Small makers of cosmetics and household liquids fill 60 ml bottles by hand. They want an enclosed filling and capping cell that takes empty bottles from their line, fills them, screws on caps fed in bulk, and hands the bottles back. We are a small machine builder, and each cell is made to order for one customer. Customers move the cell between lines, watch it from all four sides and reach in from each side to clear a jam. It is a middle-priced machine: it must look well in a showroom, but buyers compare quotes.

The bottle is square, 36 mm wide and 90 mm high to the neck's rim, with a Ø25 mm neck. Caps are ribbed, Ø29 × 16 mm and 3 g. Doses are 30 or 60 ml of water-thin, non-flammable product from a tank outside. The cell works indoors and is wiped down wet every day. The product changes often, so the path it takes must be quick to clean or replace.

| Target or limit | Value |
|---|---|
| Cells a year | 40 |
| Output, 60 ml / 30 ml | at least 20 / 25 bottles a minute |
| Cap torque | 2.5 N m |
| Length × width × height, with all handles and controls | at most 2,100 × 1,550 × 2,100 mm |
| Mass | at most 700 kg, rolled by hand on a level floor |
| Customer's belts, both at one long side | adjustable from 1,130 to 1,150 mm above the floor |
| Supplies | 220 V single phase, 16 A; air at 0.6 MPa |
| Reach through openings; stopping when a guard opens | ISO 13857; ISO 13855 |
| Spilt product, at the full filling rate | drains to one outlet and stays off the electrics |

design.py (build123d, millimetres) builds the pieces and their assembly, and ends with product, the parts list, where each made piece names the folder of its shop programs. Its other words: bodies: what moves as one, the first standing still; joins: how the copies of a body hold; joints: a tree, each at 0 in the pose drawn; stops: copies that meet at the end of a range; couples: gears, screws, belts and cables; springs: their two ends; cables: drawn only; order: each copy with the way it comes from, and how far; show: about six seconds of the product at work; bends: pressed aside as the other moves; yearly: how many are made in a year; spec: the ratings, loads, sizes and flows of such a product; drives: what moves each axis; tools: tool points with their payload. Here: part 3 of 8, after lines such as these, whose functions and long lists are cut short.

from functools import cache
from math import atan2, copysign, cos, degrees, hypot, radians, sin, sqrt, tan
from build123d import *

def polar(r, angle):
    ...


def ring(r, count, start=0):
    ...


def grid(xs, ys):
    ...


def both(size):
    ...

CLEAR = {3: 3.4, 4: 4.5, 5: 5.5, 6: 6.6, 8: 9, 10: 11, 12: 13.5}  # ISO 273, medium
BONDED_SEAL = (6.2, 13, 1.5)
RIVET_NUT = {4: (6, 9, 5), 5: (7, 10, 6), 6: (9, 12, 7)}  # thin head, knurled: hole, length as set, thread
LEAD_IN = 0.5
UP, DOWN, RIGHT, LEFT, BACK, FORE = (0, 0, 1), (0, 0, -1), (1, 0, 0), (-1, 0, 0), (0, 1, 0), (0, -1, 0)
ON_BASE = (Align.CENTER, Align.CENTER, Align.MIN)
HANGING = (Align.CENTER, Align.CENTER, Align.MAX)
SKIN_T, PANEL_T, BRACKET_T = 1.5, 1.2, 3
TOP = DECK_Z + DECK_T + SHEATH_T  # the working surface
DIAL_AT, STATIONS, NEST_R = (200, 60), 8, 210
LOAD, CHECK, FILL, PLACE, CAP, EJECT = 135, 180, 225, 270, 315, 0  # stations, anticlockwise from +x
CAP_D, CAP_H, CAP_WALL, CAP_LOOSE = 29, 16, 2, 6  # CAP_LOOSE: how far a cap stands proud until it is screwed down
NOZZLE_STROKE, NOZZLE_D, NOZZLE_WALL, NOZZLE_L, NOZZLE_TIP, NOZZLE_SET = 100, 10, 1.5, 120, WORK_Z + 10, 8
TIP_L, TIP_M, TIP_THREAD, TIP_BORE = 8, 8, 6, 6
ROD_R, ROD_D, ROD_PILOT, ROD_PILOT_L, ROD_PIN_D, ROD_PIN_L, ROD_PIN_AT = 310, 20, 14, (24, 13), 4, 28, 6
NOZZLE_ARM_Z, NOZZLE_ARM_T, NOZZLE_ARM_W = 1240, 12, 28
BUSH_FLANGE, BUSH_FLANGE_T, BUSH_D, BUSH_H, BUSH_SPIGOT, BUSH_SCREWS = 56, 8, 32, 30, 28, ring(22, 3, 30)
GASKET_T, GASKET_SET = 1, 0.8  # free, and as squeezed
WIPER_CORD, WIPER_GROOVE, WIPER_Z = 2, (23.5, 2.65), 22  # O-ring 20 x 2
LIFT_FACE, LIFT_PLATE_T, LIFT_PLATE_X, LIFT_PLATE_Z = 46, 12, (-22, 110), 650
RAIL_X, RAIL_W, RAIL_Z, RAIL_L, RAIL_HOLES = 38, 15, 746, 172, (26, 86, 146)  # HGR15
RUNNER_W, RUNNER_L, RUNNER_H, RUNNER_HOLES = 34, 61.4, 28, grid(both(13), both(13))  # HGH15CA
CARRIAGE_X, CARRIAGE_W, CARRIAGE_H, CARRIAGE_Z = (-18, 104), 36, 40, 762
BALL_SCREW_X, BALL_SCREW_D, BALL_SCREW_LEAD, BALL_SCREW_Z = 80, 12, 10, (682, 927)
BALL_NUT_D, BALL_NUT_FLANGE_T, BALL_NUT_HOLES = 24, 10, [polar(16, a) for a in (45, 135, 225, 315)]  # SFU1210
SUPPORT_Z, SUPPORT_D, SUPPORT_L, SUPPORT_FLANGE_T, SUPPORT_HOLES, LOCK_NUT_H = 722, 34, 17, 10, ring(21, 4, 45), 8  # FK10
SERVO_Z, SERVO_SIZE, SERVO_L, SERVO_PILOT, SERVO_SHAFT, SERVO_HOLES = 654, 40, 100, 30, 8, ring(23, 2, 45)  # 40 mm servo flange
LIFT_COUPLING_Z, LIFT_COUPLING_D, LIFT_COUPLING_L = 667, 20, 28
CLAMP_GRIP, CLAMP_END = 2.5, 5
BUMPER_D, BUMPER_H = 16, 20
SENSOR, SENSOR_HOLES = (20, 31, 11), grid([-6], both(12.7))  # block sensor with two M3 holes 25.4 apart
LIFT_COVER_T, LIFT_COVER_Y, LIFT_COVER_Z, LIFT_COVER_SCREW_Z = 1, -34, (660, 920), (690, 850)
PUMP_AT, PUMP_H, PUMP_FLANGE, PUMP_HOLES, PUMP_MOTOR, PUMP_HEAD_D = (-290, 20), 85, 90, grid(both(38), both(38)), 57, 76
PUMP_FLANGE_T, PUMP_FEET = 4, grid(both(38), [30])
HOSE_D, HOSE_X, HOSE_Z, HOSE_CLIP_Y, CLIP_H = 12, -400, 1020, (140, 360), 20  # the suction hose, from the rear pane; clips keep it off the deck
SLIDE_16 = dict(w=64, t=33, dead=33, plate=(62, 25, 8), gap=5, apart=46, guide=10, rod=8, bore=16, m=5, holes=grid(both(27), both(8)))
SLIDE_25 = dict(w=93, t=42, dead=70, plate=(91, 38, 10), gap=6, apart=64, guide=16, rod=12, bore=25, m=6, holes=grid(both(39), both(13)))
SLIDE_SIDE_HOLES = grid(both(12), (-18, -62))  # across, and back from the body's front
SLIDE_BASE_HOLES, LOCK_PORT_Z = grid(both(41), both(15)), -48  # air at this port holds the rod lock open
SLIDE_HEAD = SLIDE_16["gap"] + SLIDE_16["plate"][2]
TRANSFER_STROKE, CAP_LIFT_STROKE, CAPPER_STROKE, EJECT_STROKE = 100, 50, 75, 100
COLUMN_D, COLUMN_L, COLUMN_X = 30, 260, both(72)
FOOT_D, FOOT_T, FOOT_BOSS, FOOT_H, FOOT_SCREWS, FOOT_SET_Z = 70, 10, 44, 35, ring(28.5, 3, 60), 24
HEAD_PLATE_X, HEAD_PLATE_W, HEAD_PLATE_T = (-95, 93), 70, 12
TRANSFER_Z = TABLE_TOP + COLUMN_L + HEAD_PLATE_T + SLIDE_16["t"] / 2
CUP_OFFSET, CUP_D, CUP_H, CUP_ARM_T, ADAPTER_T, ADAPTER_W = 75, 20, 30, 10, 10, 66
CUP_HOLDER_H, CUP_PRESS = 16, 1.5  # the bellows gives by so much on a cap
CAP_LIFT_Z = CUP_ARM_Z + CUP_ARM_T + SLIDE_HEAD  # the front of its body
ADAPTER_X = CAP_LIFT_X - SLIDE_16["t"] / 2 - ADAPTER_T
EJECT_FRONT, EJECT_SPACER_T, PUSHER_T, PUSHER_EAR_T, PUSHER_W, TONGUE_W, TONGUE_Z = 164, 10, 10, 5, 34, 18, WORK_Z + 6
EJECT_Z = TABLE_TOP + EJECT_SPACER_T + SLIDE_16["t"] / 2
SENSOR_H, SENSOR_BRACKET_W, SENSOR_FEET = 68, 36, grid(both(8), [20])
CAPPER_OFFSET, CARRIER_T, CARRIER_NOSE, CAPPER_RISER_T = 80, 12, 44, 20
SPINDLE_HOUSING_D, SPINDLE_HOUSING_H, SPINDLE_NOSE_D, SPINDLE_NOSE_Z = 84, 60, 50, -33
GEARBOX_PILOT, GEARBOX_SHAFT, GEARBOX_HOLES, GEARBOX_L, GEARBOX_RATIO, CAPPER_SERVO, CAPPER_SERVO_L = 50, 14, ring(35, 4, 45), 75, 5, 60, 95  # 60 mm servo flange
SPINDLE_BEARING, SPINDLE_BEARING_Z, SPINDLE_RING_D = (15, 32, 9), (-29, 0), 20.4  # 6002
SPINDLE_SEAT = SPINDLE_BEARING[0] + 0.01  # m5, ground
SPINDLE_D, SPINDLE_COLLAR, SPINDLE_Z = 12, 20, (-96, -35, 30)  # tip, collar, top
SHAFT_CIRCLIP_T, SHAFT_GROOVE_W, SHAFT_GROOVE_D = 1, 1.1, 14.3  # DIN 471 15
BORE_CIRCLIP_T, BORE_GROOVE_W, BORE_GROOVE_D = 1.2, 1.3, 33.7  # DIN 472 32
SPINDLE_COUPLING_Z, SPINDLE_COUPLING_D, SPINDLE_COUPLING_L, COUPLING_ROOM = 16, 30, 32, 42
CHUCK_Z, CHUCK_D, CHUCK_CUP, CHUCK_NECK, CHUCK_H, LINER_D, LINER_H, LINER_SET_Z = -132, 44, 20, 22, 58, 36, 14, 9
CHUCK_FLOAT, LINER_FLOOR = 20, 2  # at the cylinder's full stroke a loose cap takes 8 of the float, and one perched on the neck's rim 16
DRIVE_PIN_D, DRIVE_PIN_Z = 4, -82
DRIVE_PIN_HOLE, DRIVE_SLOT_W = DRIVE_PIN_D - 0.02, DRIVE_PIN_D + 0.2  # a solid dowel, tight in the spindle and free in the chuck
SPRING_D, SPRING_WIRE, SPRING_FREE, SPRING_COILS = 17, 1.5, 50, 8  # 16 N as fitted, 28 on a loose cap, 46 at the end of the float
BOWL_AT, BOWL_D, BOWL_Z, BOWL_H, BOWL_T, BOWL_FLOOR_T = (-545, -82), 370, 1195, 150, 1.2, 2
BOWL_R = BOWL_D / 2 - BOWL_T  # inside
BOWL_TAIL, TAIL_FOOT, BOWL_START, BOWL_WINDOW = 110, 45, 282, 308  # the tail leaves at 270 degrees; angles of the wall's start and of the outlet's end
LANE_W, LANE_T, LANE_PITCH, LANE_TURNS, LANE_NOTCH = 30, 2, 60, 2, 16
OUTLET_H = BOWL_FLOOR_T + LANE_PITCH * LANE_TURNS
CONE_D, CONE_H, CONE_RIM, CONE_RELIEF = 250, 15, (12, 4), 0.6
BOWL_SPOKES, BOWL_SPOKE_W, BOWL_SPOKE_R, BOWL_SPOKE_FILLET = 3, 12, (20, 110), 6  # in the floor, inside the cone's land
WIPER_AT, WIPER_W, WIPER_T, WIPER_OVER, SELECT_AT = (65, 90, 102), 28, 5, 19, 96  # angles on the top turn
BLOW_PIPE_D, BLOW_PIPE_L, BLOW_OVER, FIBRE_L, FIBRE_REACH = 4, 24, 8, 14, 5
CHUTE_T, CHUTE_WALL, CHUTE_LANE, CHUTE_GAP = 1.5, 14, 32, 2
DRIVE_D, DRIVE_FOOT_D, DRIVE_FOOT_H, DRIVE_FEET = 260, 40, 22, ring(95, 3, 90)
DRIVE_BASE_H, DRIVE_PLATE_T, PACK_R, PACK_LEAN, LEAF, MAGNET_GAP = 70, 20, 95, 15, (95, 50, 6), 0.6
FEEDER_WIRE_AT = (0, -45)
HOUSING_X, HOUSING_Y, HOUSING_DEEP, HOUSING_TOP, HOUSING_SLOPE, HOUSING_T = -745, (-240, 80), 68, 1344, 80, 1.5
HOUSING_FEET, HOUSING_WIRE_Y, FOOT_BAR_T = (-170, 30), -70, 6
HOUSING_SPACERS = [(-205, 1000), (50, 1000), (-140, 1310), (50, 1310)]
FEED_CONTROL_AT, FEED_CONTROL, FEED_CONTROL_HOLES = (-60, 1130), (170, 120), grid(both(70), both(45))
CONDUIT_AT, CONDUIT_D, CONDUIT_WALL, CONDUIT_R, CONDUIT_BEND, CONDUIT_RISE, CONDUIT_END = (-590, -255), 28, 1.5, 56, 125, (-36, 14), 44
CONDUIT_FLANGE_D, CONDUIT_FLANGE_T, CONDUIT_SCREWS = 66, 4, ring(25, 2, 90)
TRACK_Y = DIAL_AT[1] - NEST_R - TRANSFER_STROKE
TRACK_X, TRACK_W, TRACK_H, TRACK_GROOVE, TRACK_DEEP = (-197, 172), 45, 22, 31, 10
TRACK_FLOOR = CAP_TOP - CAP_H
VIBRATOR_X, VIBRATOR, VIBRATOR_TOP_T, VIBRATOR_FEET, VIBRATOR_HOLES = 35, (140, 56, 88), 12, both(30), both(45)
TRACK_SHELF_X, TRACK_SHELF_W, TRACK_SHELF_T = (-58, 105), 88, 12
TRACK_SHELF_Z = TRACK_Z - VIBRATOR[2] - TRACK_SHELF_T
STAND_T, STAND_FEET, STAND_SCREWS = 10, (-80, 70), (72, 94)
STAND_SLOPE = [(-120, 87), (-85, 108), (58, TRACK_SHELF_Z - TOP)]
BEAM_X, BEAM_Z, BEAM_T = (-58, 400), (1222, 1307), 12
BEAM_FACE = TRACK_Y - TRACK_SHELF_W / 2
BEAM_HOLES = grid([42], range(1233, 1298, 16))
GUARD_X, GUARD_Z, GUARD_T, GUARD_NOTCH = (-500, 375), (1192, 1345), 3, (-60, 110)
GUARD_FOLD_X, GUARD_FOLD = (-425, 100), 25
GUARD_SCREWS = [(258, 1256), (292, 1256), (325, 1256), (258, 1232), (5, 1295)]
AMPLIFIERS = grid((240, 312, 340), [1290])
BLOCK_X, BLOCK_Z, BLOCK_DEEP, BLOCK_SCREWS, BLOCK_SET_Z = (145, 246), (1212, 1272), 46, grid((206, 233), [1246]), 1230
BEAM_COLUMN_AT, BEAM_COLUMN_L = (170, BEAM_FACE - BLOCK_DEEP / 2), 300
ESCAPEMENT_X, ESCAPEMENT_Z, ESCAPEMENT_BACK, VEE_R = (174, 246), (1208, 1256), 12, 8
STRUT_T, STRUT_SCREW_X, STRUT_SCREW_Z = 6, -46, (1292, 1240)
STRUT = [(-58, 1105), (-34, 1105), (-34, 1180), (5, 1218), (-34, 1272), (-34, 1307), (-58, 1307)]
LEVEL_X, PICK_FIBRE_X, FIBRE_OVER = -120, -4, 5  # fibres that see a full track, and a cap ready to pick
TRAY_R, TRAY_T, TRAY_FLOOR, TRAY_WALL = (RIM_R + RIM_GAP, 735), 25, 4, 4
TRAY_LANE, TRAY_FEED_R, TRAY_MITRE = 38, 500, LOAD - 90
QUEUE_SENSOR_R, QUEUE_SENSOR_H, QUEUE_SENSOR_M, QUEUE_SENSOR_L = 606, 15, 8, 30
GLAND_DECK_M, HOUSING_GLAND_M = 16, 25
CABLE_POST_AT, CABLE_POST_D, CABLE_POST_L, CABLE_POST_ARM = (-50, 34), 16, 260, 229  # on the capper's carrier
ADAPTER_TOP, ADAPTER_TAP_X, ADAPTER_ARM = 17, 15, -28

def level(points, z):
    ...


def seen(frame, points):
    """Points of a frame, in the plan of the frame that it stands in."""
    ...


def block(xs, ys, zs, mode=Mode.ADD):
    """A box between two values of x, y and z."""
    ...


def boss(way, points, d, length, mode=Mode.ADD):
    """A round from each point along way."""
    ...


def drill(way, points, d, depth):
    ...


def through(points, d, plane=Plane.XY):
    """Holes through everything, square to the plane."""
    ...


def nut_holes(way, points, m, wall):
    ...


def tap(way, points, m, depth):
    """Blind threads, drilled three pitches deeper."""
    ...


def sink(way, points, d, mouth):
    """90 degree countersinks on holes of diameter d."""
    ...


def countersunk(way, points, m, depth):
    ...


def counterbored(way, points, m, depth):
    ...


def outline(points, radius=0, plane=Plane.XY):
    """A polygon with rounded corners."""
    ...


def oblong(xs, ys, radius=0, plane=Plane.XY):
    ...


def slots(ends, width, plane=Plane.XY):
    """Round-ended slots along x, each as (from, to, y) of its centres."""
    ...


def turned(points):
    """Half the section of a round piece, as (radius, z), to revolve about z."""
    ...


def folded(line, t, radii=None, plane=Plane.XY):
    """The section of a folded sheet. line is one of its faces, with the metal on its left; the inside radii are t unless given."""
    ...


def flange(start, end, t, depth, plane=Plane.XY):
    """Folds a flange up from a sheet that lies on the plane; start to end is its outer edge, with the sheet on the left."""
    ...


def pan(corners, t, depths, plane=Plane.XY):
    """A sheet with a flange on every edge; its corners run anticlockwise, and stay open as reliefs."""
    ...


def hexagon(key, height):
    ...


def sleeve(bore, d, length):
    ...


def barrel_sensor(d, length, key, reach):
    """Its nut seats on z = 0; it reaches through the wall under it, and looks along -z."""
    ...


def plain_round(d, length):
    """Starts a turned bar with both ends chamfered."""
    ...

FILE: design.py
@cache
def make_runner():
    with BuildPart() as runner:
        block(both(RUNNER_W / 2), both(RUNNER_L / 2), (4, RUNNER_H))
        block(both(RAIL_W / 2 + 0.05), both(RUNNER_L), (0, RAIL_W + 0.05), Mode.SUBTRACT)
        boss(BACK, [(x, -RUNNER_L / 2, 10) for x in both(RAIL_W / 2)], 3.9, RUNNER_L)
        drill(DOWN, level(RUNNER_HOLES, RUNNER_H), 4, 6)
    return runner.part


@cache
def make_carriage():
    """The rod's seat is on the z axis."""
    with BuildPart() as carriage:
        extrude(oblong(CARRIAGE_X, both(CARRIAGE_W / 2), 3), amount=CARRIAGE_H)
        through([(0, 0)], ROD_PILOT)
        through([(0, CARRIAGE_H - ROD_PIN_AT)], ROD_PIN_D, Plane.XZ)
        sink(DOWN, [(0, 0, CARRIAGE_H)], ROD_PILOT, ROD_PILOT + 2 * LEAD_IN)
        through([(BALL_SCREW_X, 0)], BALL_NUT_D)
        sink(DOWN, [(BALL_SCREW_X, 0, CARRIAGE_H)], BALL_NUT_D, BALL_NUT_D + 2 * LEAD_IN)
        tap(DOWN, [(BALL_SCREW_X + x, y, CARRIAGE_H) for x, y in BALL_NUT_HOLES], 4, 12)
        drill(BACK, [(RAIL_X + x, -CARRIAGE_W / 2, CARRIAGE_H / 2 + z) for x, z in RUNNER_HOLES], CLEAR[4], CARRIAGE_W)
    return carriage.part


@cache
def make_ball_screw():
    """From its driven end: coupling seat, bearing journal, then the thread."""
    with BuildPart() as screw:
        Cylinder(SERVO_SHAFT / 2, 15, align=ON_BASE)
        boss(UP, [(0, 0, 15)], 10, SUPPORT_Z + SUPPORT_FLANGE_T - BALL_SCREW_Z[0] - 15)
        boss(DOWN, [(0, 0, BALL_SCREW_Z[1] - BALL_SCREW_Z[0])], BALL_SCREW_D, BALL_SCREW_Z[1] - SUPPORT_Z - SUPPORT_FLANGE_T)
    return screw.part


@cache
def make_lock_nut():
    with BuildPart() as nut:
        extrude(oblong(both(8), both(8), 3), amount=-LOCK_NUT_H)
        Hole(5)
    return nut.part


@cache
def make_ball_nut():
    with BuildPart() as nut:
        with BuildSketch():
            Circle(20.5)
            Rectangle(50, 32, mode=Mode.INTERSECT)
        extrude(amount=BALL_NUT_FLANGE_T)
        Cylinder(BALL_NUT_D / 2 - 0.01, CARRIAGE_H - 4, align=HANGING)
        Hole(BALL_SCREW_D / 2 + 0.05)
        through(BALL_NUT_HOLES, CLEAR[4])
    return nut.part


@cache
def make_screw_support():
    with BuildPart() as unit:
        extrude(oblong(both(21), both(21), 5), amount=SUPPORT_FLANGE_T)
        Cylinder(SUPPORT_D / 2 - 0.01, SUPPORT_L, align=HANGING)
        Hole(5.03)
        through(SUPPORT_HOLES, CLEAR[4])
    return unit.part


def servo_case(size, length, shaft):
    """Starts a servo that hangs under z = 0: flange, stator, and the cover of brake and encoder, with two sockets."""
    extrude(oblong(both(size / 2), both(size / 2), size / 10), amount=-5)
    with BuildSketch() as stator:
        RegularPolygon(size * 0.46, 8, major_radius=False, rotation=22.5)
    extrude(stator.sketch, amount=-length)
    block((size * 0.4, size / 2 + 10), both(8), (-length + 4, -length + 20))
    block((size * 0.4, size / 2 + 10), both(8), (-length + 34, -length + 52))
    drill(DOWN, [(0, 0, 0)], shaft + 0.1, length - 4)
    drill(DOWN, [(0, 0, -14)], size / 2 + 1, length / 2 - 8)
    drill(DOWN, [(0, 0, -length + 16)], size * 0.7, 12)


def servo_rotor(size, length, shaft, out):
    """Shaft, magnet drum and encoder disc."""
    with BuildPart() as rotor:
        boss(DOWN, [(0, 0, out)], shaft, out + length - 8)
        boss(DOWN, [(0, 0, -14.1)], size / 2, length / 2 - 8.2)
        boss(DOWN, [(0, 0, -length + 12)], size * 0.6, 1)
    return rotor.part


@cache
def make_lift_stator():
    with BuildPart() as case:
        servo_case(SERVO_SIZE, SERVO_L, SERVO_SHAFT)
        Cylinder(SERVO_PILOT / 2 - 0.01, 2.5, align=ON_BASE)
        drill(UP, [(0, 0, 0)], SERVO_SHAFT + 0.1, 2.5)
        through(SERVO_HOLES, CLEAR[4])
        drill(DOWN, level(SERVO_HOLES, -5), 10, SERVO_L)
    return case.part


@cache
def make_lift_rotor():
    return servo_rotor(SERVO_SIZE, SERVO_L, SERVO_SHAFT, 25)


def clamp_seats(bore, d, length):
    """Where the heads of a coupling's two clamp screws bear."""
    return [((bore + d) / 4, -CLAMP_GRIP, z) for z in (CLAMP_END, length - CLAMP_END)]


def jaw_coupling(bore, d, length):
    with BuildPart() as coupling:
        Cylinder(d / 2, length, align=ON_BASE)
        with BuildSketch(Plane.XY.offset(length / 2)):
            Circle(d)
            Circle(d / 2 - 1, mode=Mode.SUBTRACT)
        extrude(amount=3, both=True, mode=Mode.SUBTRACT)
        Hole(bore / 2)
        block((0, d), both(0.5), (0, length), Mode.SUBTRACT)
        seats = clamp_seats(bore, d, length)
        drill(FORE, seats, 6, d)
        drill(BACK, seats, CLEAR[3], CLAMP_GRIP)
        drill(BACK, seats, 3, d)
    return coupling.part


@cache
def make_lift_coupling():
    return jaw_coupling(SERVO_SHAFT, LIFT_COUPLING_D, LIFT_COUPLING_L)


@cache
def make_bumper():
    with BuildPart() as bumper:
        Cylinder(BUMPER_D / 2, BUMPER_H, align=ON_BASE)
        Cylinder(2, 10, align=HANGING)
    return bumper.part


def sensor_block():
    """Lies on z = 0 and looks along +x."""
    with BuildPart() as sensor:
        extrude(oblong(both(SENSOR[0] / 2), both(SENSOR[1] / 2), 1.5), amount=SENSOR[2])
        boss(RIGHT, [(SENSOR[0] / 2, y, SENSOR[2] / 2) for y in both(4.5)], 7, 0.5)
        through(SENSOR_HOLES, CLEAR[3])
    return sensor.part


@cache
def make_limit_switch():
    return sensor_block()


@cache
def make_photo_sensor():
    return sensor_block()


@cache
def make_lift_cover():
    left, right, back = LIFT_PLATE_X[0] - LIFT_COVER_T, LIFT_PLATE_X[1] + LIFT_COVER_T, LIFT_FACE + LIFT_PLATE_T + 2
    with BuildPart() as cover:
        extrude(folded([(left, back), (left, LIFT_COVER_Y), (right, LIFT_COVER_Y), (right, back)], LIFT_COVER_T), amount=LIFT_COVER_Z[1] - LIFT_COVER_Z[0])
        through([(LIFT_FACE + LIFT_PLATE_T / 2, z - LIFT_COVER_Z[0]) for z in LIFT_COVER_SCREW_Z], 5, Plane.YZ)
    return cover.part


@cache
def make_lift_rod():
    """Between its shoulders from z = 0, with a pilot at each end; a cross pin in each clocks the nozzle's arm to the carriage."""
    h, r, pilot = NOZZLE_ARM_Z - CARRIAGE_Z - CARRIAGE_H, ROD_D / 2, ROD_PILOT / 2 - 0.01
    low, high = ([(0, -n), (pilot - LEAD_IN, -n), (pilot, LEAD_IN - n), (pilot, 0), (r - 1, 0), (r, 1)] for n in ROD_PILOT_L)
    with BuildPart() as rod:
        revolve(turned(low + [(x, h - z) for x, z in high[::-1]]), Axis.Z)
        for angle, z in ((90, -ROD_PIN_AT), (FILL + 90, h + ROD_PIN_AT)):
            drill((*polar(1, angle), 0), [(*polar(-r, angle), z)], ROD_PIN_D, ROD_D)
    return rod.part


@cache
def make_rod_bush():
    bore, groove, (g0, g1) = ROD_D / 2 + 0.1, WIPER_GROOVE[0] / 2, (WIPER_Z + side * WIPER_GROOVE[1] / 2 for side in (-1, 1))
    outside = [(BUSH_SPIGOT / 2 - LEAD_IN, -12), (BUSH_SPIGOT / 2, LEAD_IN - 12), (BUSH_SPIGOT / 2, 0), (BUSH_FLANGE / 2, 0), (BUSH_FLANGE / 2, BUSH_FLANGE_T), (BUSH_D / 2, BUSH_FLANGE_T), (BUSH_D / 2, BUSH_H - 2), (BUSH_D / 2 - 2, BUSH_H)]
    inside = [(bore + LEAD_IN, BUSH_H), (bore, BUSH_H - LEAD_IN), (bore, g1), (groove, g1), (groove, g0), (bore, g0), (bore, -12)]
    with BuildPart() as bush:
        revolve(turned(outside + inside), Axis.Z)
        through(BUSH_SCREWS, CLEAR[4])
    return bush.part


@cache
def make_bush_gasket():
    with BuildPart() as gasket:
        Cylinder(BUSH_FLANGE / 2, GASKET_T, align=ON_BASE)
        Hole(BUSH_SPIGOT / 2 + 0.5)
        through(BUSH_SCREWS, CLEAR[4])
    return gasket.part


@cache
def make_bonded_seal():
    return sleeve(*BONDED_SEAL)


@cache
def make_wiper_ring():
    with BuildPart() as wiper:
        Torus((ROD_D + WIPER_CORD) / 2, WIPER_CORD / 2)
    return wiper.part


@cache
def make_nozzle_arm():
    reach, end = NEST_R - ROD_R, NOZZLE_D / 2 + NOZZLE_SET
    with BuildPart() as arm:
        extrude(oblong((reach - end, NOZZLE_ARM_W / 2), both(NOZZLE_ARM_W / 2), 6), amount=NOZZLE_ARM_T)
        Hole(ROD_PILOT / 2)
        through([(0, ROD_PIN_AT)], ROD_PIN_D, Plane.XZ)
        through([(reach, 0)], NOZZLE_D + 0.1)
        drill(RIGHT, [(reach - end, 0, NOZZLE_ARM_T / 2)], 4, end)
    return arm.part


@cache
def make_nozzle():
    with BuildPart() as nozzle:
        Cylinder(NOZZLE_D / 2, NOZZLE_L, align=ON_BASE)
        Hole(NOZZLE_D / 2 - NOZZLE_WALL)
        drill(UP, [(0, 0, 0)], TIP_M, TIP_THREAD + 1)
    return nozzle.part


@cache
def make_nozzle_tip():
    """Hangs under z = 0. Its fine screens hold the liquid in the nozzle when the pump stops; their mesh is left off"""
    with BuildPart() as tip:
        Cylinder(NOZZLE_D / 2, TIP_L, align=HANGING)
        chamfer(tip.edges().sort_by(Axis.Z)[0], 1.5)
        Cylinder(TIP_M / 2, TIP_THREAD, align=ON_BASE)
        Hole(TIP_BORE / 2)
    return tip.part


@cache
def make_pump_bracket():
    half = PUMP_FLANGE / 2 + 3
    with BuildPart() as bracket:
        extrude(folded([(0, PUMP_H + half), (0, 0), (45, 0)], BRACKET_T, plane=Plane.YZ), amount=half, both=True)
        extrude(oblong(both(PUMP_MOTOR / 2 + 1.5), (PUMP_H - PUMP_MOTOR / 2 - 1.5, PUMP_H + PUMP_MOTOR / 2 + 1.5), 2, Plane.XZ), amount=-BRACKET_T, mode=Mode.SUBTRACT)
        nut_holes(BACK, [(x, 0, PUMP_H + z) for x, z in PUMP_HOLES], 4, BRACKET_T)
        drill(UP, level(PUMP_FEET, 0), CLEAR[6], BRACKET_T)
    return bracket.part

@cache
def make_pump_case():
    """The head stands on z = 0, with its two hose ends at +y; the stepper hangs behind."""
    with BuildPart() as pump:
        extrude(oblong(both(PUMP_FLANGE / 2), both(PUMP_FLANGE / 2), 6), amount=PUMP_FLANGE_T)
        extrude(oblong(both(PUMP_MOTOR / 2), both(PUMP_MOTOR / 2), 5), amount=-76)
        Cylinder(PUMP_HEAD_D / 2, 40, align=ON_BASE)
        boss(BACK, [(x, 0, 24) for x in both(26)], 10, 48)
        drill(UP, [(0, 0, 10)], PUMP_HEAD_D - 12, 30)
        drill(UP, [(0, 0, -70)], 8.1, 80)
        drill(UP, [(0, 0, -62)], 31, 52)
        through(PUMP_HOLES, CLEAR[4])
    return pump.part


@cache
def make_pump_rotor():
    with BuildPart() as rotor:
        boss(UP, [(0, 0, -69)], 8, 105)
        boss(UP, [(0, 0, -61.9)], 30, 51.8)
        boss(UP, [(0, 0, 11)], 46, 3)
        boss(UP, level(ring(20, 3, 90), 11), 16, 25)
    return rotor.part


@cache
def make_pump_lid():
    with BuildPart() as lid:
        Cylinder(PUMP_HEAD_D / 2, 3, align=ON_BASE)
    return lid.part


@cache
def make_line_clip():
    """Screws into the deck; a line along y is tied into its fork."""
    with BuildPart() as clip:
        hexagon(10, CLIP_H - HOSE_D / 2 - 1)
        Cylinder(3, 10, align=HANGING)
        boss(BACK, [(0, -4, CLIP_H)], HOSE_D + 5, 8)
        drill(BACK, [(0, -4, CLIP_H)], HOSE_D, 8)
        block(both(0.4 * HOSE_D), both(4), (CLIP_H, CLIP_H + HOSE_D), Mode.SUBTRACT)
    return clip.part


# ================================================================ Guided cylinders


def slide_body(size, stroke):
    """Its front is z = 0, and it pushes along +z; two flow controls stand on its +x side."""
    length = size["dead"] + stroke
    with BuildPart() as body:
        extrude(oblong(both(size["w"] / 2), both(size["t"] / 2), 2), amount=-length)
        drill(DOWN, [(x, 0, 0) for x in both(size["apart"] / 2)], size["guide"] + 0.1, length)
        drill(DOWN, [(0, 0, 0)], size["rod"] + 0.1, 13)
        drill(DOWN, [(0, 0, -12)], size["bore"] + 0.1, stroke + 8)
        for y in both(size["t"] / 2):
            block(both(2), (y - 4, y + 4), (-length, 0), Mode.SUBTRACT)  # grooves for the reed switches
        boss(RIGHT, [(size["w"] / 2, 0, z) for z in (-12, 10 - length)], 11, 14)
        if size is SLIDE_16:
            through(SLIDE_SIDE_HOLES, CLEAR[4], Plane.XZ)
        else:
            drill(UP, level(SLIDE_BASE_HOLES, -length), 6, 12)
            boss(RIGHT, [(size["w"] / 2, 0, LOCK_PORT_Z)], 11, 14)
    return body.part


def slide_rods(size, stroke):
    """Plate, guide rods and piston, drawn in."""
    w, deep, t = size["plate"]
    with BuildPart() as rods:
        extrude(oblong(both(w / 2), both(deep / 2), 2, Plane.XY.offset(size["gap"])), amount=t)
        boss(DOWN, [(x, 0, size["gap"]) for x in both(size["apart"] / 2)], size["guide"], size["gap"] + size["dead"] + stroke - 1)
        boss(DOWN, [(0, 0, size["gap"])], size["rod"], size["gap"] + stroke + 13)
        boss(DOWN, [(0, 0, -stroke - 12)], size["bore"], 8)
        drill(DOWN, level(size["holes"], size["gap"] + t), size["m"], t)
    return rods.part


@cache
def make_transfer_cylinder():
    return slide_body(SLIDE_16, TRANSFER_STROKE)


@cache
def make_transfer_rods():
    return slide_rods(SLIDE_16, TRANSFER_STROKE)


@cache
def make_cap_lift_cylinder():
    return slide_body(SLIDE_16, CAP_LIFT_STROKE)


@cache
def make_cap_lift_rods():
    return slide_rods(SLIDE_16, CAP_LIFT_STROKE)


@cache
def make_capper_cylinder():
    return slide_body(SLIDE_25, CAPPER_STROKE)


@cache
def make_capper_rods():
    return slide_rods(SLIDE_25, CAPPER_STROKE)


@cache
def make_ejector_cylinder():
    return slide_body(SLIDE_16, EJECT_STROKE)


@cache
def make_ejector_rods():
    return slide_rods(SLIDE_16, EJECT_STROKE)


# ================================================================ A3, A4: cap transfer; A7: ejector


@cache
def make_column_foot():
    bore, rim, neck = COLUMN_D / 2 + 0.05, FOOT_D / 2, FOOT_BOSS / 2
    with BuildPart() as foot:
        revolve(turned([(bore, 0), (rim, 0), (rim, FOOT_T - 1), (rim - 1, FOOT_T), (neck, FOOT_T), (neck, FOOT_H - 1), (neck - 1, FOOT_H), (bore + 1, FOOT_H), (bore, FOOT_H - 1)]), Axis.Z)
        through(FOOT_SCREWS, CLEAR[5])
        drill(LEFT, [(neck, 0, FOOT_SET_Z)], 6, neck - bore + 1)
    return foot.part


@cache
def make_station_column():
    with BuildPart() as column:
        plain_round(COLUMN_D, COLUMN_L)
        tap(DOWN, [(0, 0, COLUMN_L)], 8, 18)
    return column.part


@cache
def make_head_plate():
    with BuildPart() as plate:
        extrude(oblong(HEAD_PLATE_X, both(HEAD_PLATE_W / 2), 6), amount=HEAD_PLATE_T)
        countersunk(DOWN, [(x, 0, HEAD_PLATE_T) for x in COLUMN_X], 8, HEAD_PLATE_T)
        through([(ADAPTER_X - SLIDE_HEAD + back, y) for y, back in SLIDE_SIDE_HOLES], 4)
    return plate.part


@cache
def make_lift_adapter():
    """Joins the transfer's plate, about its origin, to the side of the cap lift below."""
    drop = CAP_LIFT_Z - TRANSFER_Z
    with BuildPart() as adapter:
        extrude(oblong(both(ADAPTER_W / 2 + 2), (drop + 4, ADAPTER_TOP), 4), amount=ADAPTER_T)
        through(SLIDE_16["holes"], CLEAR[5])
        through([(x, drop - back) for x, back in SLIDE_SIDE_HOLES], 4)
        tap(FORE, [(ADAPTER_TAP_X, ADAPTER_TOP, ADAPTER_T / 2)], 6, 21)
    return adapter.part


@cache
def make_cup_arm():
    side = [(-16, -35), (16, -35), (30, -12), (CUP_OFFSET + 12, -12)]
    with BuildPart() as arm:
        extrude(outline(side + [(x, -y) for x, y in side[::-1]], 6), amount=CUP_ARM_T)
        through([(y, x) for x, y in SLIDE_16["holes"]], CLEAR[5])
        through([(CUP_OFFSET, 0)], 10)
    return arm.part


@cache
def make_cup_holder():
    """Hangs under z = 0 by a hollow stud."""
    with BuildPart() as holder:
        revolve(turned([(2, 10), (5, 10), (5, 0), (8, 0), (8, 2 - CUP_HOLDER_H), (6, -CUP_HOLDER_H), (2, -CUP_HOLDER_H)]), Axis.Z)
    return holder.part


@cache
def make_suction_cup():
    rim = CUP_D / 2
    outside = [(6, -CUP_HOLDER_H), (6, -18), (9, -21), (6, -24), (rim, 1 - CUP_H), (rim, -CUP_H)]
    with BuildPart() as cup:
        revolve(turned([(2, -CUP_HOLDER_H), *outside, (rim - 1, -CUP_H), (4.5, -24), (7.5, -21), (4.5, -18), (2, -18)]), Axis.Z)
    return cup.part


@cache
def make_ejector_spacer():
    with BuildPart() as spacer:
        extrude(oblong((-72, -9), both(24), 3), amount=EJECT_SPACER_T)
        through([(back, y) for y, back in SLIDE_SIDE_HOLES], CLEAR[4])
    return spacer.part


@cache
def make_pusher():
    """Its tongue reaches down to the bottle's heel, so that the belt's grip can't tip it."""
    w, deep, _ = SLIDE_16["plate"]
    with BuildPart() as pusher:
        with BuildSketch() as sketch:
            add(oblong(both(w / 2 + 3), both(deep / 2 + 2), 3))
            add(oblong(both(TONGUE_W / 2), (TONGUE_Z - EJECT_Z, 0), 2))
            fillet(sketch.vertices().sort_by_distance((0, 0))[:2], 6)
        extrude(amount=PUSHER_T)
        for hand in both(1):
            block((hand * PUSHER_W / 2, hand * w), both(w), (PUSHER_EAR_T, PUSHER_T), Mode.SUBTRACT)
        through(SLIDE_16["holes"], CLEAR[5])
    return pusher.part


@cache
def make_sensor_bracket():
    with BuildPart() as bracket:
        extrude(folded([(0, SENSOR_H + 22), (0, 0), (30, 0)], BRACKET_T, plane=Plane.YZ), amount=SENSOR_BRACKET_W / 2, both=True)
        drill(BACK, [(x, 0, SENSOR_H + z) for x, z in SENSOR_HOLES], 3, BRACKET_T)
        drill(UP, level(SENSOR_FEET, 0), CLEAR[4], BRACKET_T)
    return bracket.part


# ================================================================ A5, A6: capper


@cache
def make_capper_carrier():
    """The spindle is on the z axis."""
    w, deep, _ = SLIDE_25["plate"]
    with BuildPart() as carrier:
        extrude(oblong((-CAPPER_OFFSET - deep / 2 - 2, CARRIER_NOSE), both(w / 2 + 1), 8), amount=CARRIER_T)
        Hole(SPINDLE_NOSE_D / 2)
        sink(DOWN, [(0, 0, CARRIER_T)], SPINDLE_NOSE_D, SPINDLE_NOSE_D + 2 * LEAD_IN)
        through(GEARBOX_HOLES, CLEAR[5])
        through([(y - CAPPER_OFFSET, x) for x, y in SLIDE_25["holes"]], CLEAR[6])
        through([CABLE_POST_AT], CLEAR[6])
    return carrier.part


@cache
def make_capper_riser():
    w, deep, _ = SLIDE_25["plate"]
    with BuildPart() as riser:
        extrude(oblong(both(w / 2), both(deep / 2), 3), amount=CAPPER_RISER_T)
        through(SLIDE_25["holes"], CLEAR[6])
    return riser.part


@cache
def make_spindle_housing():
    _, d, w = SPINDLE_BEARING
    nose, rim, seat, low, high = SPINDLE_NOSE_D / 2 - 0.02, SPINDLE_HOUSING_D / 2, d / 2, SPINDLE_BEARING_Z[0], SPINDLE_BEARING_Z[1] + w
    h, pilot, room, groove = SPINDLE_HOUSING_H, GEARBOX_PILOT / 2, COUPLING_ROOM / 2, BORE_GROOVE_D / 2
    outside = [(nose - 1, SPINDLE_NOSE_Z), (nose, SPINDLE_NOSE_Z + 1), (nose, 0), (rim, 0), (rim, h - 1), (rim - 1, h)]
    inside = [(pilot + LEAD_IN, h), (pilot, h - LEAD_IN), (pilot, h - 4), (room, h - 4), (room, high + 4), (seat + LEAD_IN, high + 4), (seat, high + 4 - LEAD_IN),
              (seat, high + BORE_GROOVE_W), (groove, high + BORE_GROOVE_W), (groove, high), (seat, high), (seat, low), (seat - 3, low), (seat - 3, SPINDLE_NOSE_Z)]
    with BuildPart() as housing:
        revolve(turned(outside + inside), Axis.Z)
        through(GEARBOX_HOLES, CLEAR[5])
        drill(BACK, [(x, -rim, SPINDLE_COUPLING_Z + z) for x, _, z in clamp_seats(GEARBOX_SHAFT, SPINDLE_COUPLING_D, SPINDLE_COUPLING_L)], 7, rim - 8)  # for the coupling's screws
    return housing.part


@cache
def make_spindle(to_grind=0):
    tip, collar, top = SPINDLE_Z
    end, seat, rim, groove, drive = SPINDLE_D / 2 - 0.03, SPINDLE_SEAT / 2 + to_grind, SPINDLE_COLLAR / 2, SHAFT_GROOVE_D / 2, GEARBOX_SHAFT / 2
    low, high = SPINDLE_BEARING_Z[0], SPINDLE_BEARING_Z[1] + SPINDLE_BEARING[2]
    profile = [(0, tip), (end - LEAD_IN, tip), (end, tip + LEAD_IN), (end, collar), (rim, collar), (rim, low), (seat, low), (seat, high), (groove, high), (groove, high + SHAFT_GROOVE_W),
               (seat, high + SHAFT_GROOVE_W), (seat, high + 4), (drive, high + 4 + LEAD_IN), (drive, top - LEAD_IN), (drive - LEAD_IN, top), (0, top)]
    with BuildPart() as spindle:
        revolve(turned(profile), Axis.Z)
        through([(0, DRIVE_PIN_Z)], DRIVE_PIN_HOLE, Plane.YZ)
    return spindle.part


@cache
def make_spindle_inner_ring():
    return sleeve(SPINDLE_BEARING[0], SPINDLE_RING_D, SPINDLE_BEARING[2])


@cache
def make_spindle_outer_ring():
    return sleeve(SPINDLE_RING_D + 0.1, *SPINDLE_BEARING[1:])


@cache
def make_spindle_spacer():
    return sleeve(SPINDLE_BEARING[0] + 0.1, SPINDLE_COLLAR - 1, SPINDLE_BEARING_Z[1] - SPINDLE_BEARING_Z[0] - SPINDLE_BEARING[2])


@cache
def make_outer_spacer():
    return sleeve(SPINDLE_BEARING[1] - 4, SPINDLE_BEARING[1] - 0.1, SPINDLE_BEARING_Z[1] - SPINDLE_BEARING_Z[0] - SPINDLE_BEARING[2])


def circlip(bore, d, t):
    with BuildPart() as clip:
        Cylinder(d / 2, t, align=ON_BASE)
        Hole(bore / 2)
        block((0, d), both(1.5), (0, t), Mode.SUBTRACT)
    return clip.part


@cache
def make_shaft_circlip():
    return circlip(SHAFT_GROOVE_D, 18.7, SHAFT_CIRCLIP_T)


@cache
def make_bore_circlip():
    return circlip(27.3, BORE_GROOVE_D, BORE_CIRCLIP_T)


@cache
def make_spindle_coupling():
    return jaw_coupling(GEARBOX_SHAFT, SPINDLE_COUPLING_D, SPINDLE_COUPLING_L)


@cache
def make_capper_gearbox():
    with BuildPart() as case:
        Cylinder(CAPPER_SERVO / 2, GEARBOX_L, align=ON_BASE)
        for z in (0, GEARBOX_L - 12):
            extrude(oblong(both(CAPPER_SERVO / 2 + 1), both(CAPPER_SERVO / 2 + 1), 6, Plane.XY.offset(z)), amount=12)
        Cylinder(GEARBOX_PILOT / 2 - 0.01, 3, align=HANGING)
        Hole(GEARBOX_SHAFT / 2 + 0.05)
        drill(UP, [(0, 0, 22)], 50, 30)
        drill(UP, level(GEARBOX_HOLES, 0), 5, 10)
    return case.part


@cache
def make_planet_carrier():
    """The output shaft with its carrier and three planets, whose teeth are the unit's."""
    with BuildPart() as carrier:
        boss(DOWN, [(0, 0, 30)], GEARBOX_SHAFT, 58)
        boss(UP, [(0, 0, 22.1)], 44, 10)
        boss(UP, level(ring(16, 3), 32), 17, 16)
    return carrier.part


@cache
def make_capper_stator():
    with BuildPart() as case:
        servo_case(CAPPER_SERVO, CAPPER_SERVO_L, GEARBOX_SHAFT)
    return case.part


@cache
def make_capper_rotor():
    return servo_rotor(CAPPER_SERVO, CAPPER_SERVO_L, GEARBOX_SHAFT, GEARBOX_L - 34)


@cache
def make_chuck():
    bore, rim, neck, liner, pin = SPINDLE_D / 2, CHUCK_D / 2, CHUCK_NECK / 2, LINER_D / 2, DRIVE_PIN_Z - CHUCK_Z
    profile = [(liner + LEAD_IN, 0), (rim - LEAD_IN, 0), (rim, LEAD_IN), (rim, CHUCK_CUP - 2), (rim - 2, CHUCK_CUP), (neck, CHUCK_CUP), (neck, CHUCK_H - LEAD_IN), (neck - LEAD_IN, CHUCK_H),
               (bore + LEAD_IN, CHUCK_H), (bore, CHUCK_H - LEAD_IN), (bore, LINER_H), (liner, LINER_H), (liner, LEAD_IN)]
    along_z = Plane(origin=(0, 0, 0), x_dir=UP, z_dir=RIGHT)
    with BuildPart() as chuck:
        revolve(turned(profile), Axis.Z)
        extrude(slots([(pin - CHUCK_FLOAT + 0.1, pin - 0.1, 0)], DRIVE_SLOT_W, along_z), amount=neck, both=True, mode=Mode.SUBTRACT)
        drill(LEFT, [(rim, 0, LINER_SET_Z)], 4, rim - liner + 1)
    return chuck.part


@cache
def make_chuck_liner():
    # Its straight teeth drop between the cap's ribs and lift off freely; neither teeth nor ribs are drawn
    rim, bore = LINER_D / 2 - 0.03, CAP_D / 2 + 0.2
    with BuildPart() as liner:
        revolve(turned([(bore + 1.5, 0), (rim, 0), (rim, LINER_H), (0, LINER_H), (0, LINER_H - LINER_FLOOR), (bore, LINER_H - LINER_FLOOR), (bore, 4)]), Axis.Z)
        block((CHUCK_D / 2 - 5, rim), both(rim), (LINER_SET_Z - 3, LINER_SET_Z + 3), Mode.SUBTRACT)  # flat for the set screw
    return liner.part


@cache
def make_chuck_spring():
    return sleeve(SPRING_D - 2 * SPRING_WIRE, SPRING_D, SPINDLE_Z[1] - CHUCK_Z - CHUCK_H)


# ================================================================ Bowl feeder

PACK_Z = (DRIVE_FOOT_H + DRIVE_BASE_H + BOWL_Z - TOP - DRIVE_PLATE_T) / 2
PACKS = [Rot(0, 0, angle) * Pos(PACK_R, 0, PACK_Z) * Rot(PACK_LEAN, 0, 0) for angle in (30, 150, 270)]


@cache
def make_feeder_base():
    """The exciter mass, with a lug for each spring pack and a seat for the magnet."""
    with BuildPart() as base:
        boss(UP, [(0, 0, DRIVE_FOOT_H)], DRIVE_D - 2, DRIVE_BASE_H)
        drill(UP, [(0, 0, DRIVE_FOOT_H)], 130, DRIVE_BASE_H - 20)
        with Locations(*PACKS):
            block(both(LEAF[1] / 2), (-LEAF[2] / 2 - 20, -LEAF[2] / 2), (-LEAF[0] / 2 - 28, -LEAF[0] / 2 + 18))
        through([FEEDER_WIRE_AT], 20)
    return base.part


@cache
def make_feeder_foot():
    with BuildPart() as foot:
        Cylinder(DRIVE_FOOT_D / 2, DRIVE_FOOT_H, align=ON_BASE)
        drill(UP, [(0, 0, 0)], 8, 12)
    return foot.part


@cache
def make_spring_pack():
    with BuildPart() as pack:
        Box(LEAF[1], LEAF[2], LEAF[0])
        boss(BACK, [(x, LEAF[2] / 2, 8 - LEAF[0] / 2) for x in both(19)], 10, 5)
        boss(FORE, [(x, -LEAF[2] / 2, LEAF[0] / 2 - 8) for x in both(19)], 10, 5)
    return pack.part


@cache
def make_feeder_magnet():
    h = BOWL_Z - TOP - DRIVE_PLATE_T - 40 - MAGNET_GAP - DRIVE_FOOT_H - DRIVE_BASE_H
    with BuildPart() as magnet:
        Box(90, 36, h, align=ON_BASE)
        extrude(oblong(both(34), both(30), 8, Plane.XY.offset(20)), amount=h - 30)  # coil
    return magnet.part


@cache
def make_feeder_armature():
    """The top plate, with its lugs and the armature under it."""
    top = BOWL_Z - TOP
    with BuildPart() as armature:
        boss(DOWN, [(0, 0, top)], DRIVE_D - 6, DRIVE_PLATE_T)
        block(both(45), both(18), (top - DRIVE_PLATE_T - 40, top - 1))
        with Locations(*PACKS):
            block(both(LEAF[1] / 2), (LEAF[2] / 2, LEAF[2] / 2 + 20), (LEAF[0] / 2 - 18, LEAF[0] / 2 + 27))
        drill(DOWN, [(0, 0, top)], 12, 24)
    return armature.part


@cache
def make_feeder_cover():
    return sleeve(DRIVE_D - 2, DRIVE_D, BOWL_Z - TOP - 14)


def top_lane(angle):
    """The height of the spiral's last turn, which ends at 270 degrees."""
    return BOWL_FLOOR_T + LANE_PITCH * (LANE_TURNS - (270 - angle) / 360)


def sector(r, angles, z):
    return outline([(0, 0), polar(r, angles[0]), polar(r, angles[1])], plane=Plane.XY.offset(z))


@cache
def make_bowl_wall():
    """Rolled nearly a full turn; it runs on as a short tail, and the outlet ties that to the sill at its start."""
    inside, outside = BOWL_R, BOWL_R + BOWL_T
    with BuildPart() as wall:
        with BuildSketch(Plane.XY.offset(-BOWL_FLOOR_T)):
            with BuildLine():
                for r in (inside, outside):
                    CenterArc((0, 0), r, BOWL_START, 270 + 360 - BOWL_START)
                Line(polar(inside, BOWL_START), polar(outside, BOWL_START))
                Polyline((0, -inside), (BOWL_TAIL, -inside), (BOWL_TAIL, -outside), (0, -outside))
            make_face()
        extrude(amount=BOWL_H + BOWL_FLOOR_T)
        heel = [(TAIL_FOOT, -BOWL_FLOOR_T), (BOWL_TAIL, -BOWL_FLOOR_T), (BOWL_TAIL, OUTLET_H - CHUTE_WALL)]
        extrude(outline(heel, plane=Plane.XZ.offset(inside)), amount=BOWL_T, mode=Mode.SUBTRACT)
        with BuildSketch(Plane.XY.offset(OUTLET_H - CHUTE_T)):
            Circle(outside + 0.5)
            add(sector(2 * outside, (BOWL_START - 1, BOWL_WINDOW), 0), mode=Mode.INTERSECT)
        extrude(amount=BOWL_H, mode=Mode.SUBTRACT)
        drill((*polar(1, SELECT_AT), 0), [(*polar(inside - 1, SELECT_AT), top_lane(SELECT_AT) + BLOW_OVER)], BLOW_PIPE_D + 0.2, BOWL_T + 2)
    return wall.part


@cache
def make_bowl_wiper():
    """Sweeps off caps that stand on edge or ride on another. It carries the fibre that tells an open top from a closed one."""
    lead, full, end = WIPER_AT
    inner = BOWL_R - WIPER_W
    with BuildPart() as wiper:
        with BuildSketch():
            add(outline([polar(BOWL_R - 3, lead), polar(2 * BOWL_R, lead), polar(2 * BOWL_R, end), polar(inner, end), polar(inner, full)]))
            Circle(BOWL_R, mode=Mode.INTERSECT)
        extrude(amount=WIPER_T)
        through([polar(BOWL_R - LANE_W / 2, SELECT_AT)], 4)
    return wiper.part


@cache
def make_blow_pipe():
    """Blows a cap that lies open side up back into the bowl."""
    return sleeve(BLOW_PIPE_D - 2, BLOW_PIPE_D, BLOW_PIPE_L)


@cache
def make_fibre_head():
    return barrel_sensor(4, FIBRE_L, 7, FIBRE_REACH)


@cache
def make_bowl_floor():
    """A notch in its rim lets the spiral start flush; windows under the cone keep the bowl light."""
    with BuildPart() as floor:
        with BuildSketch():
            Circle(BOWL_R)
            with BuildSketch(mode=Mode.SUBTRACT):
                add(sector(2 * BOWL_R, (269.8, 270 + LANE_NOTCH), 0))
                Circle(BOWL_R - LANE_W - 0.5, mode=Mode.SUBTRACT)
        extrude(amount=BOWL_FLOOR_T)
        with BuildSketch() as windows:
            Circle(BOWL_SPOKE_R[1])
            Circle(BOWL_SPOKE_R[0], mode=Mode.SUBTRACT)
            with PolarLocations(BOWL_R / 2, BOWL_SPOKES):
                Rectangle(BOWL_R, BOWL_SPOKE_W, mode=Mode.SUBTRACT)
            fillet(windows.vertices(), BOWL_SPOKE_FILLET)
        extrude(amount=BOWL_FLOOR_T, mode=Mode.SUBTRACT)
        Hole(CLEAR[12] / 2)
    return floor.part


@cache
def make_bowl_spiral():
    """Flat bar wound on edge, anticlockwise from +x."""
    r = BOWL_R - LANE_W / 2
    with BuildPart() as spiral:
        with BuildLine():
            path = Helix(LANE_PITCH, LANE_PITCH * LANE_TURNS, r)
        with BuildSketch(Plane(origin=path @ 0, x_dir=RIGHT, z_dir=path % 0)):
            Rectangle(LANE_W, LANE_T)
        sweep(path=path, is_frenet=True)
    return spiral.part


# The chute starts just under the outlet's end, and points at the track's floor
CHUTE_X, CHUTE_Z = BOWL_AT[0] + BOWL_TAIL + CHUTE_GAP, BOWL_Z + OUTLET_H - 1
CHUTE_RUN, CHUTE_DROP = TRACK_X[0] + 3 - CHUTE_X, CHUTE_Z - TRACK_FLOOR
CHUTE_SLOPE = degrees(atan2(CHUTE_DROP, CHUTE_RUN))


@cache
def make_bowl_outlet():
    """Floor and inner wall beside the bowl's tail. It runs level, so the turn below keeps over 50 of headroom: more than three caps."""
    with BuildPart() as outlet:
        section = folded([(0, -CHUTE_T), (TRACK_GROOVE + CHUTE_T, -CHUTE_T), (TRACK_GROOVE + CHUTE_T, CHUTE_WALL)], CHUTE_T, plane=Plane.YZ)
        extrude(section, amount=BOWL_TAIL, dir=RIGHT)
    return outlet.part


@cache
def make_bowl_chute():
    """Stands still on the track guard, to which its flange is welded; caps slide down it by their weight."""
    half, guard = CHUTE_LANE / 2 + CHUTE_T, BEAM_FACE + BEAM_T + GUARD_T - TRACK_Y
    line = [(guard, CHUTE_WALL - CHUTE_T), (-half, CHUTE_WALL - CHUTE_T), (-half, -CHUTE_T), (half, -CHUTE_T), (half, CHUTE_WALL)]
    with BuildPart() as chute:
        extrude(folded(line, CHUTE_T, plane=Plane.YZ), amount=round(hypot(CHUTE_RUN, CHUTE_DROP)) - 10, dir=RIGHT)
    return chute.part


@cache
def make_bowl_cone():
    """Relieved underneath, so that the bolt clamps the bowl's floor to the armature at their rims."""
    bore, rim, (land, edge) = CLEAR[12] / 2, CONE_D / 2, CONE_RIM
    with BuildPart() as cone:
        revolve(turned([(bore, CONE_RELIEF), (rim - land, CONE_RELIEF), (rim - land, 0), (rim, 0), (rim, edge), (15, CONE_H), (bore, CONE_H)]), Axis.Z)
    return cone.part


HOUSING_OUTLINE = [(-HOUSING_Y[1], 0), (-HOUSING_Y[0], 0), (-HOUSING_Y[0], HOUSING_TOP - TOP - HOUSING_SLOPE), (-HOUSING_Y[0] - HOUSING_SLOPE, HOUSING_TOP - TOP), (-HOUSING_Y[1], HOUSING_TOP - TOP)]


def on_housing(points):
    """Points given as (y, z), as seen from the housing's open side."""
    return [(-y, z - TOP) for y, z in points]


@cache
def make_feeder_housing():
    with BuildPart() as housing:
        pan(HOUSING_OUTLINE, HOUSING_T, [HOUSING_DEEP] * len(HOUSING_OUTLINE))
        through(on_housing(HOUSING_SPACERS + seen(Pos(FEED_CONTROL_AT), FEED_CONTROL_HOLES)), CLEAR[4])
        drill(BACK, [(-y, 0, HOUSING_DEEP / 2) for y in HOUSING_FEET], CLEAR[6], HOUSING_T)
        drill(BACK, [(-HOUSING_WIRE_Y, 0, HOUSING_DEEP / 2)], HOUSING_GLAND_M + 10, HOUSING_T)
    return housing.part


@cache
def make_housing_cover():
    with BuildPart() as cover:
        extrude(outline(HOUSING_OUTLINE, 4), amount=HOUSING_T)
        through(on_housing(HOUSING_SPACERS), CLEAR[4])
        with BuildSketch():
            with Locations(*on_housing([FEED_CONTROL_AT])):
                RectangleRounded(FEED_CONTROL[0] - 20, FEED_CONTROL[1] - 20, 5)
        extrude(amount=HOUSING_T, mode=Mode.SUBTRACT)
    return cover.part


@cache
def make_housing_foot_bar():
    """Clamps the housing's thin bottom flange to the deck over its whole depth."""
    with BuildPart() as foot:
        extrude(oblong(both(HOUSING_DEEP / 2 - 4), (HOUSING_FEET[0] - 20, HOUSING_FEET[1] + 20), 3), amount=FOOT_BAR_T)
        through(grid([0], HOUSING_FEET), CLEAR[6])
        through([(0, HOUSING_WIRE_Y)], HOUSING_GLAND_M + 10)
    return foot.part


@cache
def make_housing_spacer():
    with BuildPart() as spacer:
        plain_round(10, HOUSING_DEEP - HOUSING_T)
        tap(UP, [(0, 0, 0)], 4, 9)
        tap(DOWN, [(0, 0, HOUSING_DEEP - HOUSING_T)], 4, 9)
    return spacer.part


@cache
def make_feeder_controller():
    deep = HOUSING_DEEP - HOUSING_T - 1
    with BuildPart() as box:
        extrude(oblong(both(FEED_CONTROL[0] / 2), both(FEED_CONTROL[1] / 2), 5), amount=deep)
        boss(UP, level(grid((-45, 0, 45), [-20]), deep), 20, 14)
        block(both(55), (12, 38), (deep - 1, deep), Mode.SUBTRACT)
        drill(UP, level(FEED_CONTROL_HOLES, 0), 4, 10)
    return box.part


@cache
def make_conduit():
    with BuildPart() as conduit:
        with BuildLine(Plane.XZ) as path:
            rise = Line((0, CONDUIT_RISE[0]), (0, CONDUIT_RISE[1]))
            bend = JernArc((0, CONDUIT_RISE[1]), (0, 1), CONDUIT_R, -CONDUIT_BEND)
            PolarLine(bend @ 1, CONDUIT_END, 90 - CONDUIT_BEND)
        with BuildSketch(Plane.XY.offset(CONDUIT_RISE[0])):
            Circle(CONDUIT_D / 2)
            Circle(CONDUIT_D / 2 - CONDUIT_WALL, mode=Mode.SUBTRACT)
        sweep(path=path.wire())
    return conduit.part


@cache
def make_conduit_flange():
    with BuildPart() as disc:
        Cylinder(CONDUIT_FLANGE_D / 2, CONDUIT_FLANGE_T, align=ON_BASE)
        Hole(CONDUIT_D / 2 + 0.15)
        through(CONDUIT_SCREWS, 5)
    return disc.part


@cache
def make_conduit_gasket():
    with BuildPart() as gasket:
        Cylinder(CONDUIT_FLANGE_D / 2, GASKET_T, align=ON_BASE)
        Hole(CONDUIT_D / 2 + 1.5)
        through(CONDUIT_SCREWS, CLEAR[4])
    return gasket.part


# ================================================================ Cap track and infeed


@cache
def make_vibrator_base():
    """Counterweight, magnet and the two leaning springs."""
    (l, w, h), t = VIBRATOR, VIBRATOR_TOP_T
    with BuildPart() as base:
        extrude(oblong(both(l / 2 - 16), both(w / 2), 4), amount=h - t - MAGNET_GAP)
        extrude(oblong(both(l / 2), both(w / 2), 4), amount=18)
        for x in (-l / 2 + 12, l / 2 - 2):
            extrude(outline([(x - 2, 17), (x + 1, 17), (x - 8, h - t), (x - 11, h - t)], plane=Plane.XZ), amount=w / 2 - 6, both=True)
        boss(FORE, [(-38, -w / 2, 56)], 26, 8)
        drill(UP, [(x, 0, 0) for x in VIBRATOR_FEET], 6, 14)
    return base.part


@cache
def make_vibrator_top():
    with BuildPart() as top:
        extrude(oblong(both(VIBRATOR[0] / 2), both(VIBRATOR[1] / 2 - 4), 3), amount=-VIBRATOR_TOP_T)
        through([(x, 0) for x in VIBRATOR_HOLES], 5)
    return top.part


@cache
def make_cap_track():
    """x from the vibrator's middle."""
    xs = [x - VIBRATOR_X for x in TRACK_X]
    with BuildPart() as track:
        block(xs, both(TRACK_W / 2), (0, TRACK_H))
        block(xs, both(TRACK_GROOVE / 2), (TRACK_H - TRACK_DEEP, TRACK_H), Mode.SUBTRACT)
        counterbored(DOWN, [(x, 0, TRACK_H - TRACK_DEEP) for x in VIBRATOR_HOLES], 5, TRACK_H)
        drill(FORE, [(LEVEL_X - VIBRATOR_X, TRACK_W / 2, TRACK_H - TRACK_DEEP + FIBRE_OVER)], 4, (TRACK_W - TRACK_GROOVE) / 2)
    return track.part


@cache
def make_track_shelf():
    with BuildPart() as shelf:
        extrude(oblong(TRACK_SHELF_X, both(TRACK_SHELF_W / 2), 2), amount=TRACK_SHELF_T)
        through([(VIBRATOR_X + x, 0) for x in VIBRATOR_FEET], CLEAR[6])
        through(grid(STAND_SCREWS, both((TRACK_SHELF_W - STAND_T) / 2)), CLEAR[4])
        tap(BACK, [(STRUT_SCREW_X, -TRACK_SHELF_W / 2, TRACK_SHELF_T / 2)], 5, 12)
    return shelf.part


@cache
def make_track_stand():
    h = TRACK_SHELF_Z - TOP
    with BuildPart() as stand:
        extrude(outline([(STAND_SLOPE[0][0], 0), *STAND_SLOPE, (TRACK_SHELF_X[1], h), (TRACK_SHELF_X[1], 0)], 3), amount=STAND_T)
        tap(BACK, [(x, 0, STAND_T / 2) for x in STAND_FEET], 6, 16)
        tap(FORE, [(x, h, STAND_T / 2) for x in STAND_SCREWS], 4, 10)
    return stand.part


def above(points, z):
    return [(x, y - z) for x, y in points]


@cache
def make_beam():
    """x as in the machine, y up from its lower edge."""
    with BuildPart() as beam:
        extrude(oblong(BEAM_X, (0, BEAM_Z[1] - BEAM_Z[0]), 2), amount=BEAM_T)
        through(above(BEAM_HOLES, BEAM_Z[0]), 5.5)
        through(above(GUARD_SCREWS, BEAM_Z[0]), CLEAR[4])
        through(above(BLOCK_SCREWS, BEAM_Z[0]), CLEAR[6])
        through(above(grid([STRUT_SCREW_X], STRUT_SCREW_Z), BEAM_Z[0]), 5)
        for at in above(AMPLIFIERS, BEAM_Z[0]):
            through(seen(Pos(at), SENSOR_HOLES), 3)
    return beam.part


@cache
def make_track_guard():
    """Runs on from the bowl's wall; a fold at its top stiffens the length that carries the chute."""
    (x0, x1), (n0, n1), (z0, z1), t = GUARD_X, GUARD_NOTCH, (z - BEAM_Z[0] for z in GUARD_Z), GUARD_T
    f0, f1 = GUARD_FOLD_X
    with BuildPart() as guard:
        extrude(outline([(x0, z0), (n0, z0), (n0, 0), (n1, 0), (n1, z0), (x1, z0), (x1, z1), (x0, z1)], 3), amount=t)
        block((f0 - t, f1 + t), (z1 - 3 * t, z1), (0, t), Mode.SUBTRACT)
        flange((f0, -z1), (f1, -z1), t, GUARD_FOLD, Plane(origin=(0, 0, t), x_dir=RIGHT, z_dir=DOWN))
        through(above(GUARD_SCREWS, BEAM_Z[0]), RIVET_NUT[4][0])
        through(above(BLOCK_SCREWS, BEAM_Z[0]), CLEAR[6])
    return guard.part

@cache
def make_beam_strut():
    with BuildPart() as strut:
        extrude(outline(above(STRUT, BEAM_Z[0]), 3), amount=STRUT_T)
        through(above(grid([STRUT_SCREW_X], (*STRUT_SCREW_Z, TRACK_SHELF_Z + TRACK_SHELF_T / 2)), BEAM_Z[0]), 6)
    return strut.part


@cache
def make_beam_column():
    with BuildPart() as column:
        plain_round(COLUMN_D, BEAM_COLUMN_L)
    return column.part


@cache
def make_beam_block():
    """Slips over the column, which is its z axis; a jack screw sets its height and a set screw locks it."""
    h, socket = BLOCK_Z[1] - BLOCK_Z[0], TOP + BEAM_COLUMN_L - BLOCK_Z[0] + 4
    with BuildPart() as clamp:
        extrude(oblong([x - BEAM_COLUMN_AT[0] for x in BLOCK_X], both(BLOCK_DEEP / 2), 3), amount=h)
        drill(UP, [(0, 0, 0)], COLUMN_D + 0.1, socket)
        sink(UP, [(0, 0, 0)], COLUMN_D + 0.1, COLUMN_D + 1.1)
        through([(0, 0)], 8)
        through([(x - BEAM_COLUMN_AT[0], z - BLOCK_Z[0]) for x, z in BLOCK_SCREWS], CLEAR[6], Plane.XZ)
        drill(BACK, [(0, -BLOCK_DEEP / 2, BLOCK_SET_Z - BLOCK_Z[0])], 6, BLOCK_DEEP / 2)
    return clamp.part


@cache
def make_escapement():
    """The queue pushes the leading cap into a 90 degree vee, which centres it on the z axis; the track rests while the cup picks it."""
    xs, back, h = [x - DIAL_AT[0] for x in ESCAPEMENT_X], BEAM_FACE + BEAM_T + GUARD_T - TRACK_Y, ESCAPEMENT_Z[1] - ESCAPEMENT_Z[0]
    floor, half, apex = TRACK_FLOOR - ESCAPEMENT_Z[0], TRACK_GROOVE / 2, CAP_D / sqrt(2)
    vee = [(xs[0] - TRACK_GROOVE, -half), (apex - half, -half), (apex, 0), (apex - half, half), (xs[0] - TRACK_GROOVE, half)]
    with BuildPart() as nest:
        extrude(oblong(xs, (back, TRACK_W / 2), 3), amount=h)
        block(xs, (back + ESCAPEMENT_BACK, TRACK_W), (floor + TRACK_DEEP, h), Mode.SUBTRACT)
        extrude(outline(vee, VEE_R, Plane.XY.offset(floor)), amount=h, mode=Mode.SUBTRACT)
        through([(x - DIAL_AT[0], z - ESCAPEMENT_Z[0]) for x, z in BLOCK_SCREWS], 6, Plane.XZ)
        drill(FORE, [(PICK_FIBRE_X, TRACK_W / 2, floor + FIBRE_OVER)], 4, (TRACK_W - TRACK_GROOVE) / 2)
    return nest.part


@cache
def make_fibre_amplifier():
    return sensor_block()


@cache
def make_jet_valve():
    """A needle valve on a clip for the column."""
    with BuildPart() as valve:
        Cylinder(COLUMN_D / 2 + 2, 12)
        block((COLUMN_D / 2, COLUMN_D / 2 + 22), both(11), both(14))
        boss(UP, [(COLUMN_D / 2 + 11, 0, 0)], 10, 34)
        boss(DOWN, [(COLUMN_D / 2 + 11, 0, 0)], 12, 24)
        boss(RIGHT, [(COLUMN_D / 2, 0, 0)], 12, 34)
        Hole(COLUMN_D / 2)
    return valve.part


@cache
def make_infeed_tray():
    """A channel from the rear port to the nests' rim, which the line keeps filled. x from the vibrator's middle."""
    xs = (TRAY_R[0] - TRAY_FEED_R, TRAY_R[1] - TRAY_FEED_R + TRAY_LANE)
    with BuildPart() as tray:
        block(xs, both(TRAY_LANE / 2 + TRAY_WALL), (0, TRAY_T))
        block(xs, both(TRAY_LANE / 2), (TRAY_FLOOR, TRAY_T), Mode.SUBTRACT)
        split(bisect_by=Plane(origin=(TRAY_R[1] - TRAY_FEED_R, 0, 0), z_dir=(*polar(-1, -TRAY_MITRE), 0)))  # it ends in the pane
        countersunk(DOWN, [(x, 0, TRAY_FLOOR) for x in VIBRATOR_HOLES], 5, TRAY_FLOOR)
        drill(BACK, [(QUEUE_SENSOR_R - TRAY_FEED_R, TRAY_LANE / 2, QUEUE_SENSOR_H)], QUEUE_SENSOR_M, TRAY_WALL)
    return tray.part
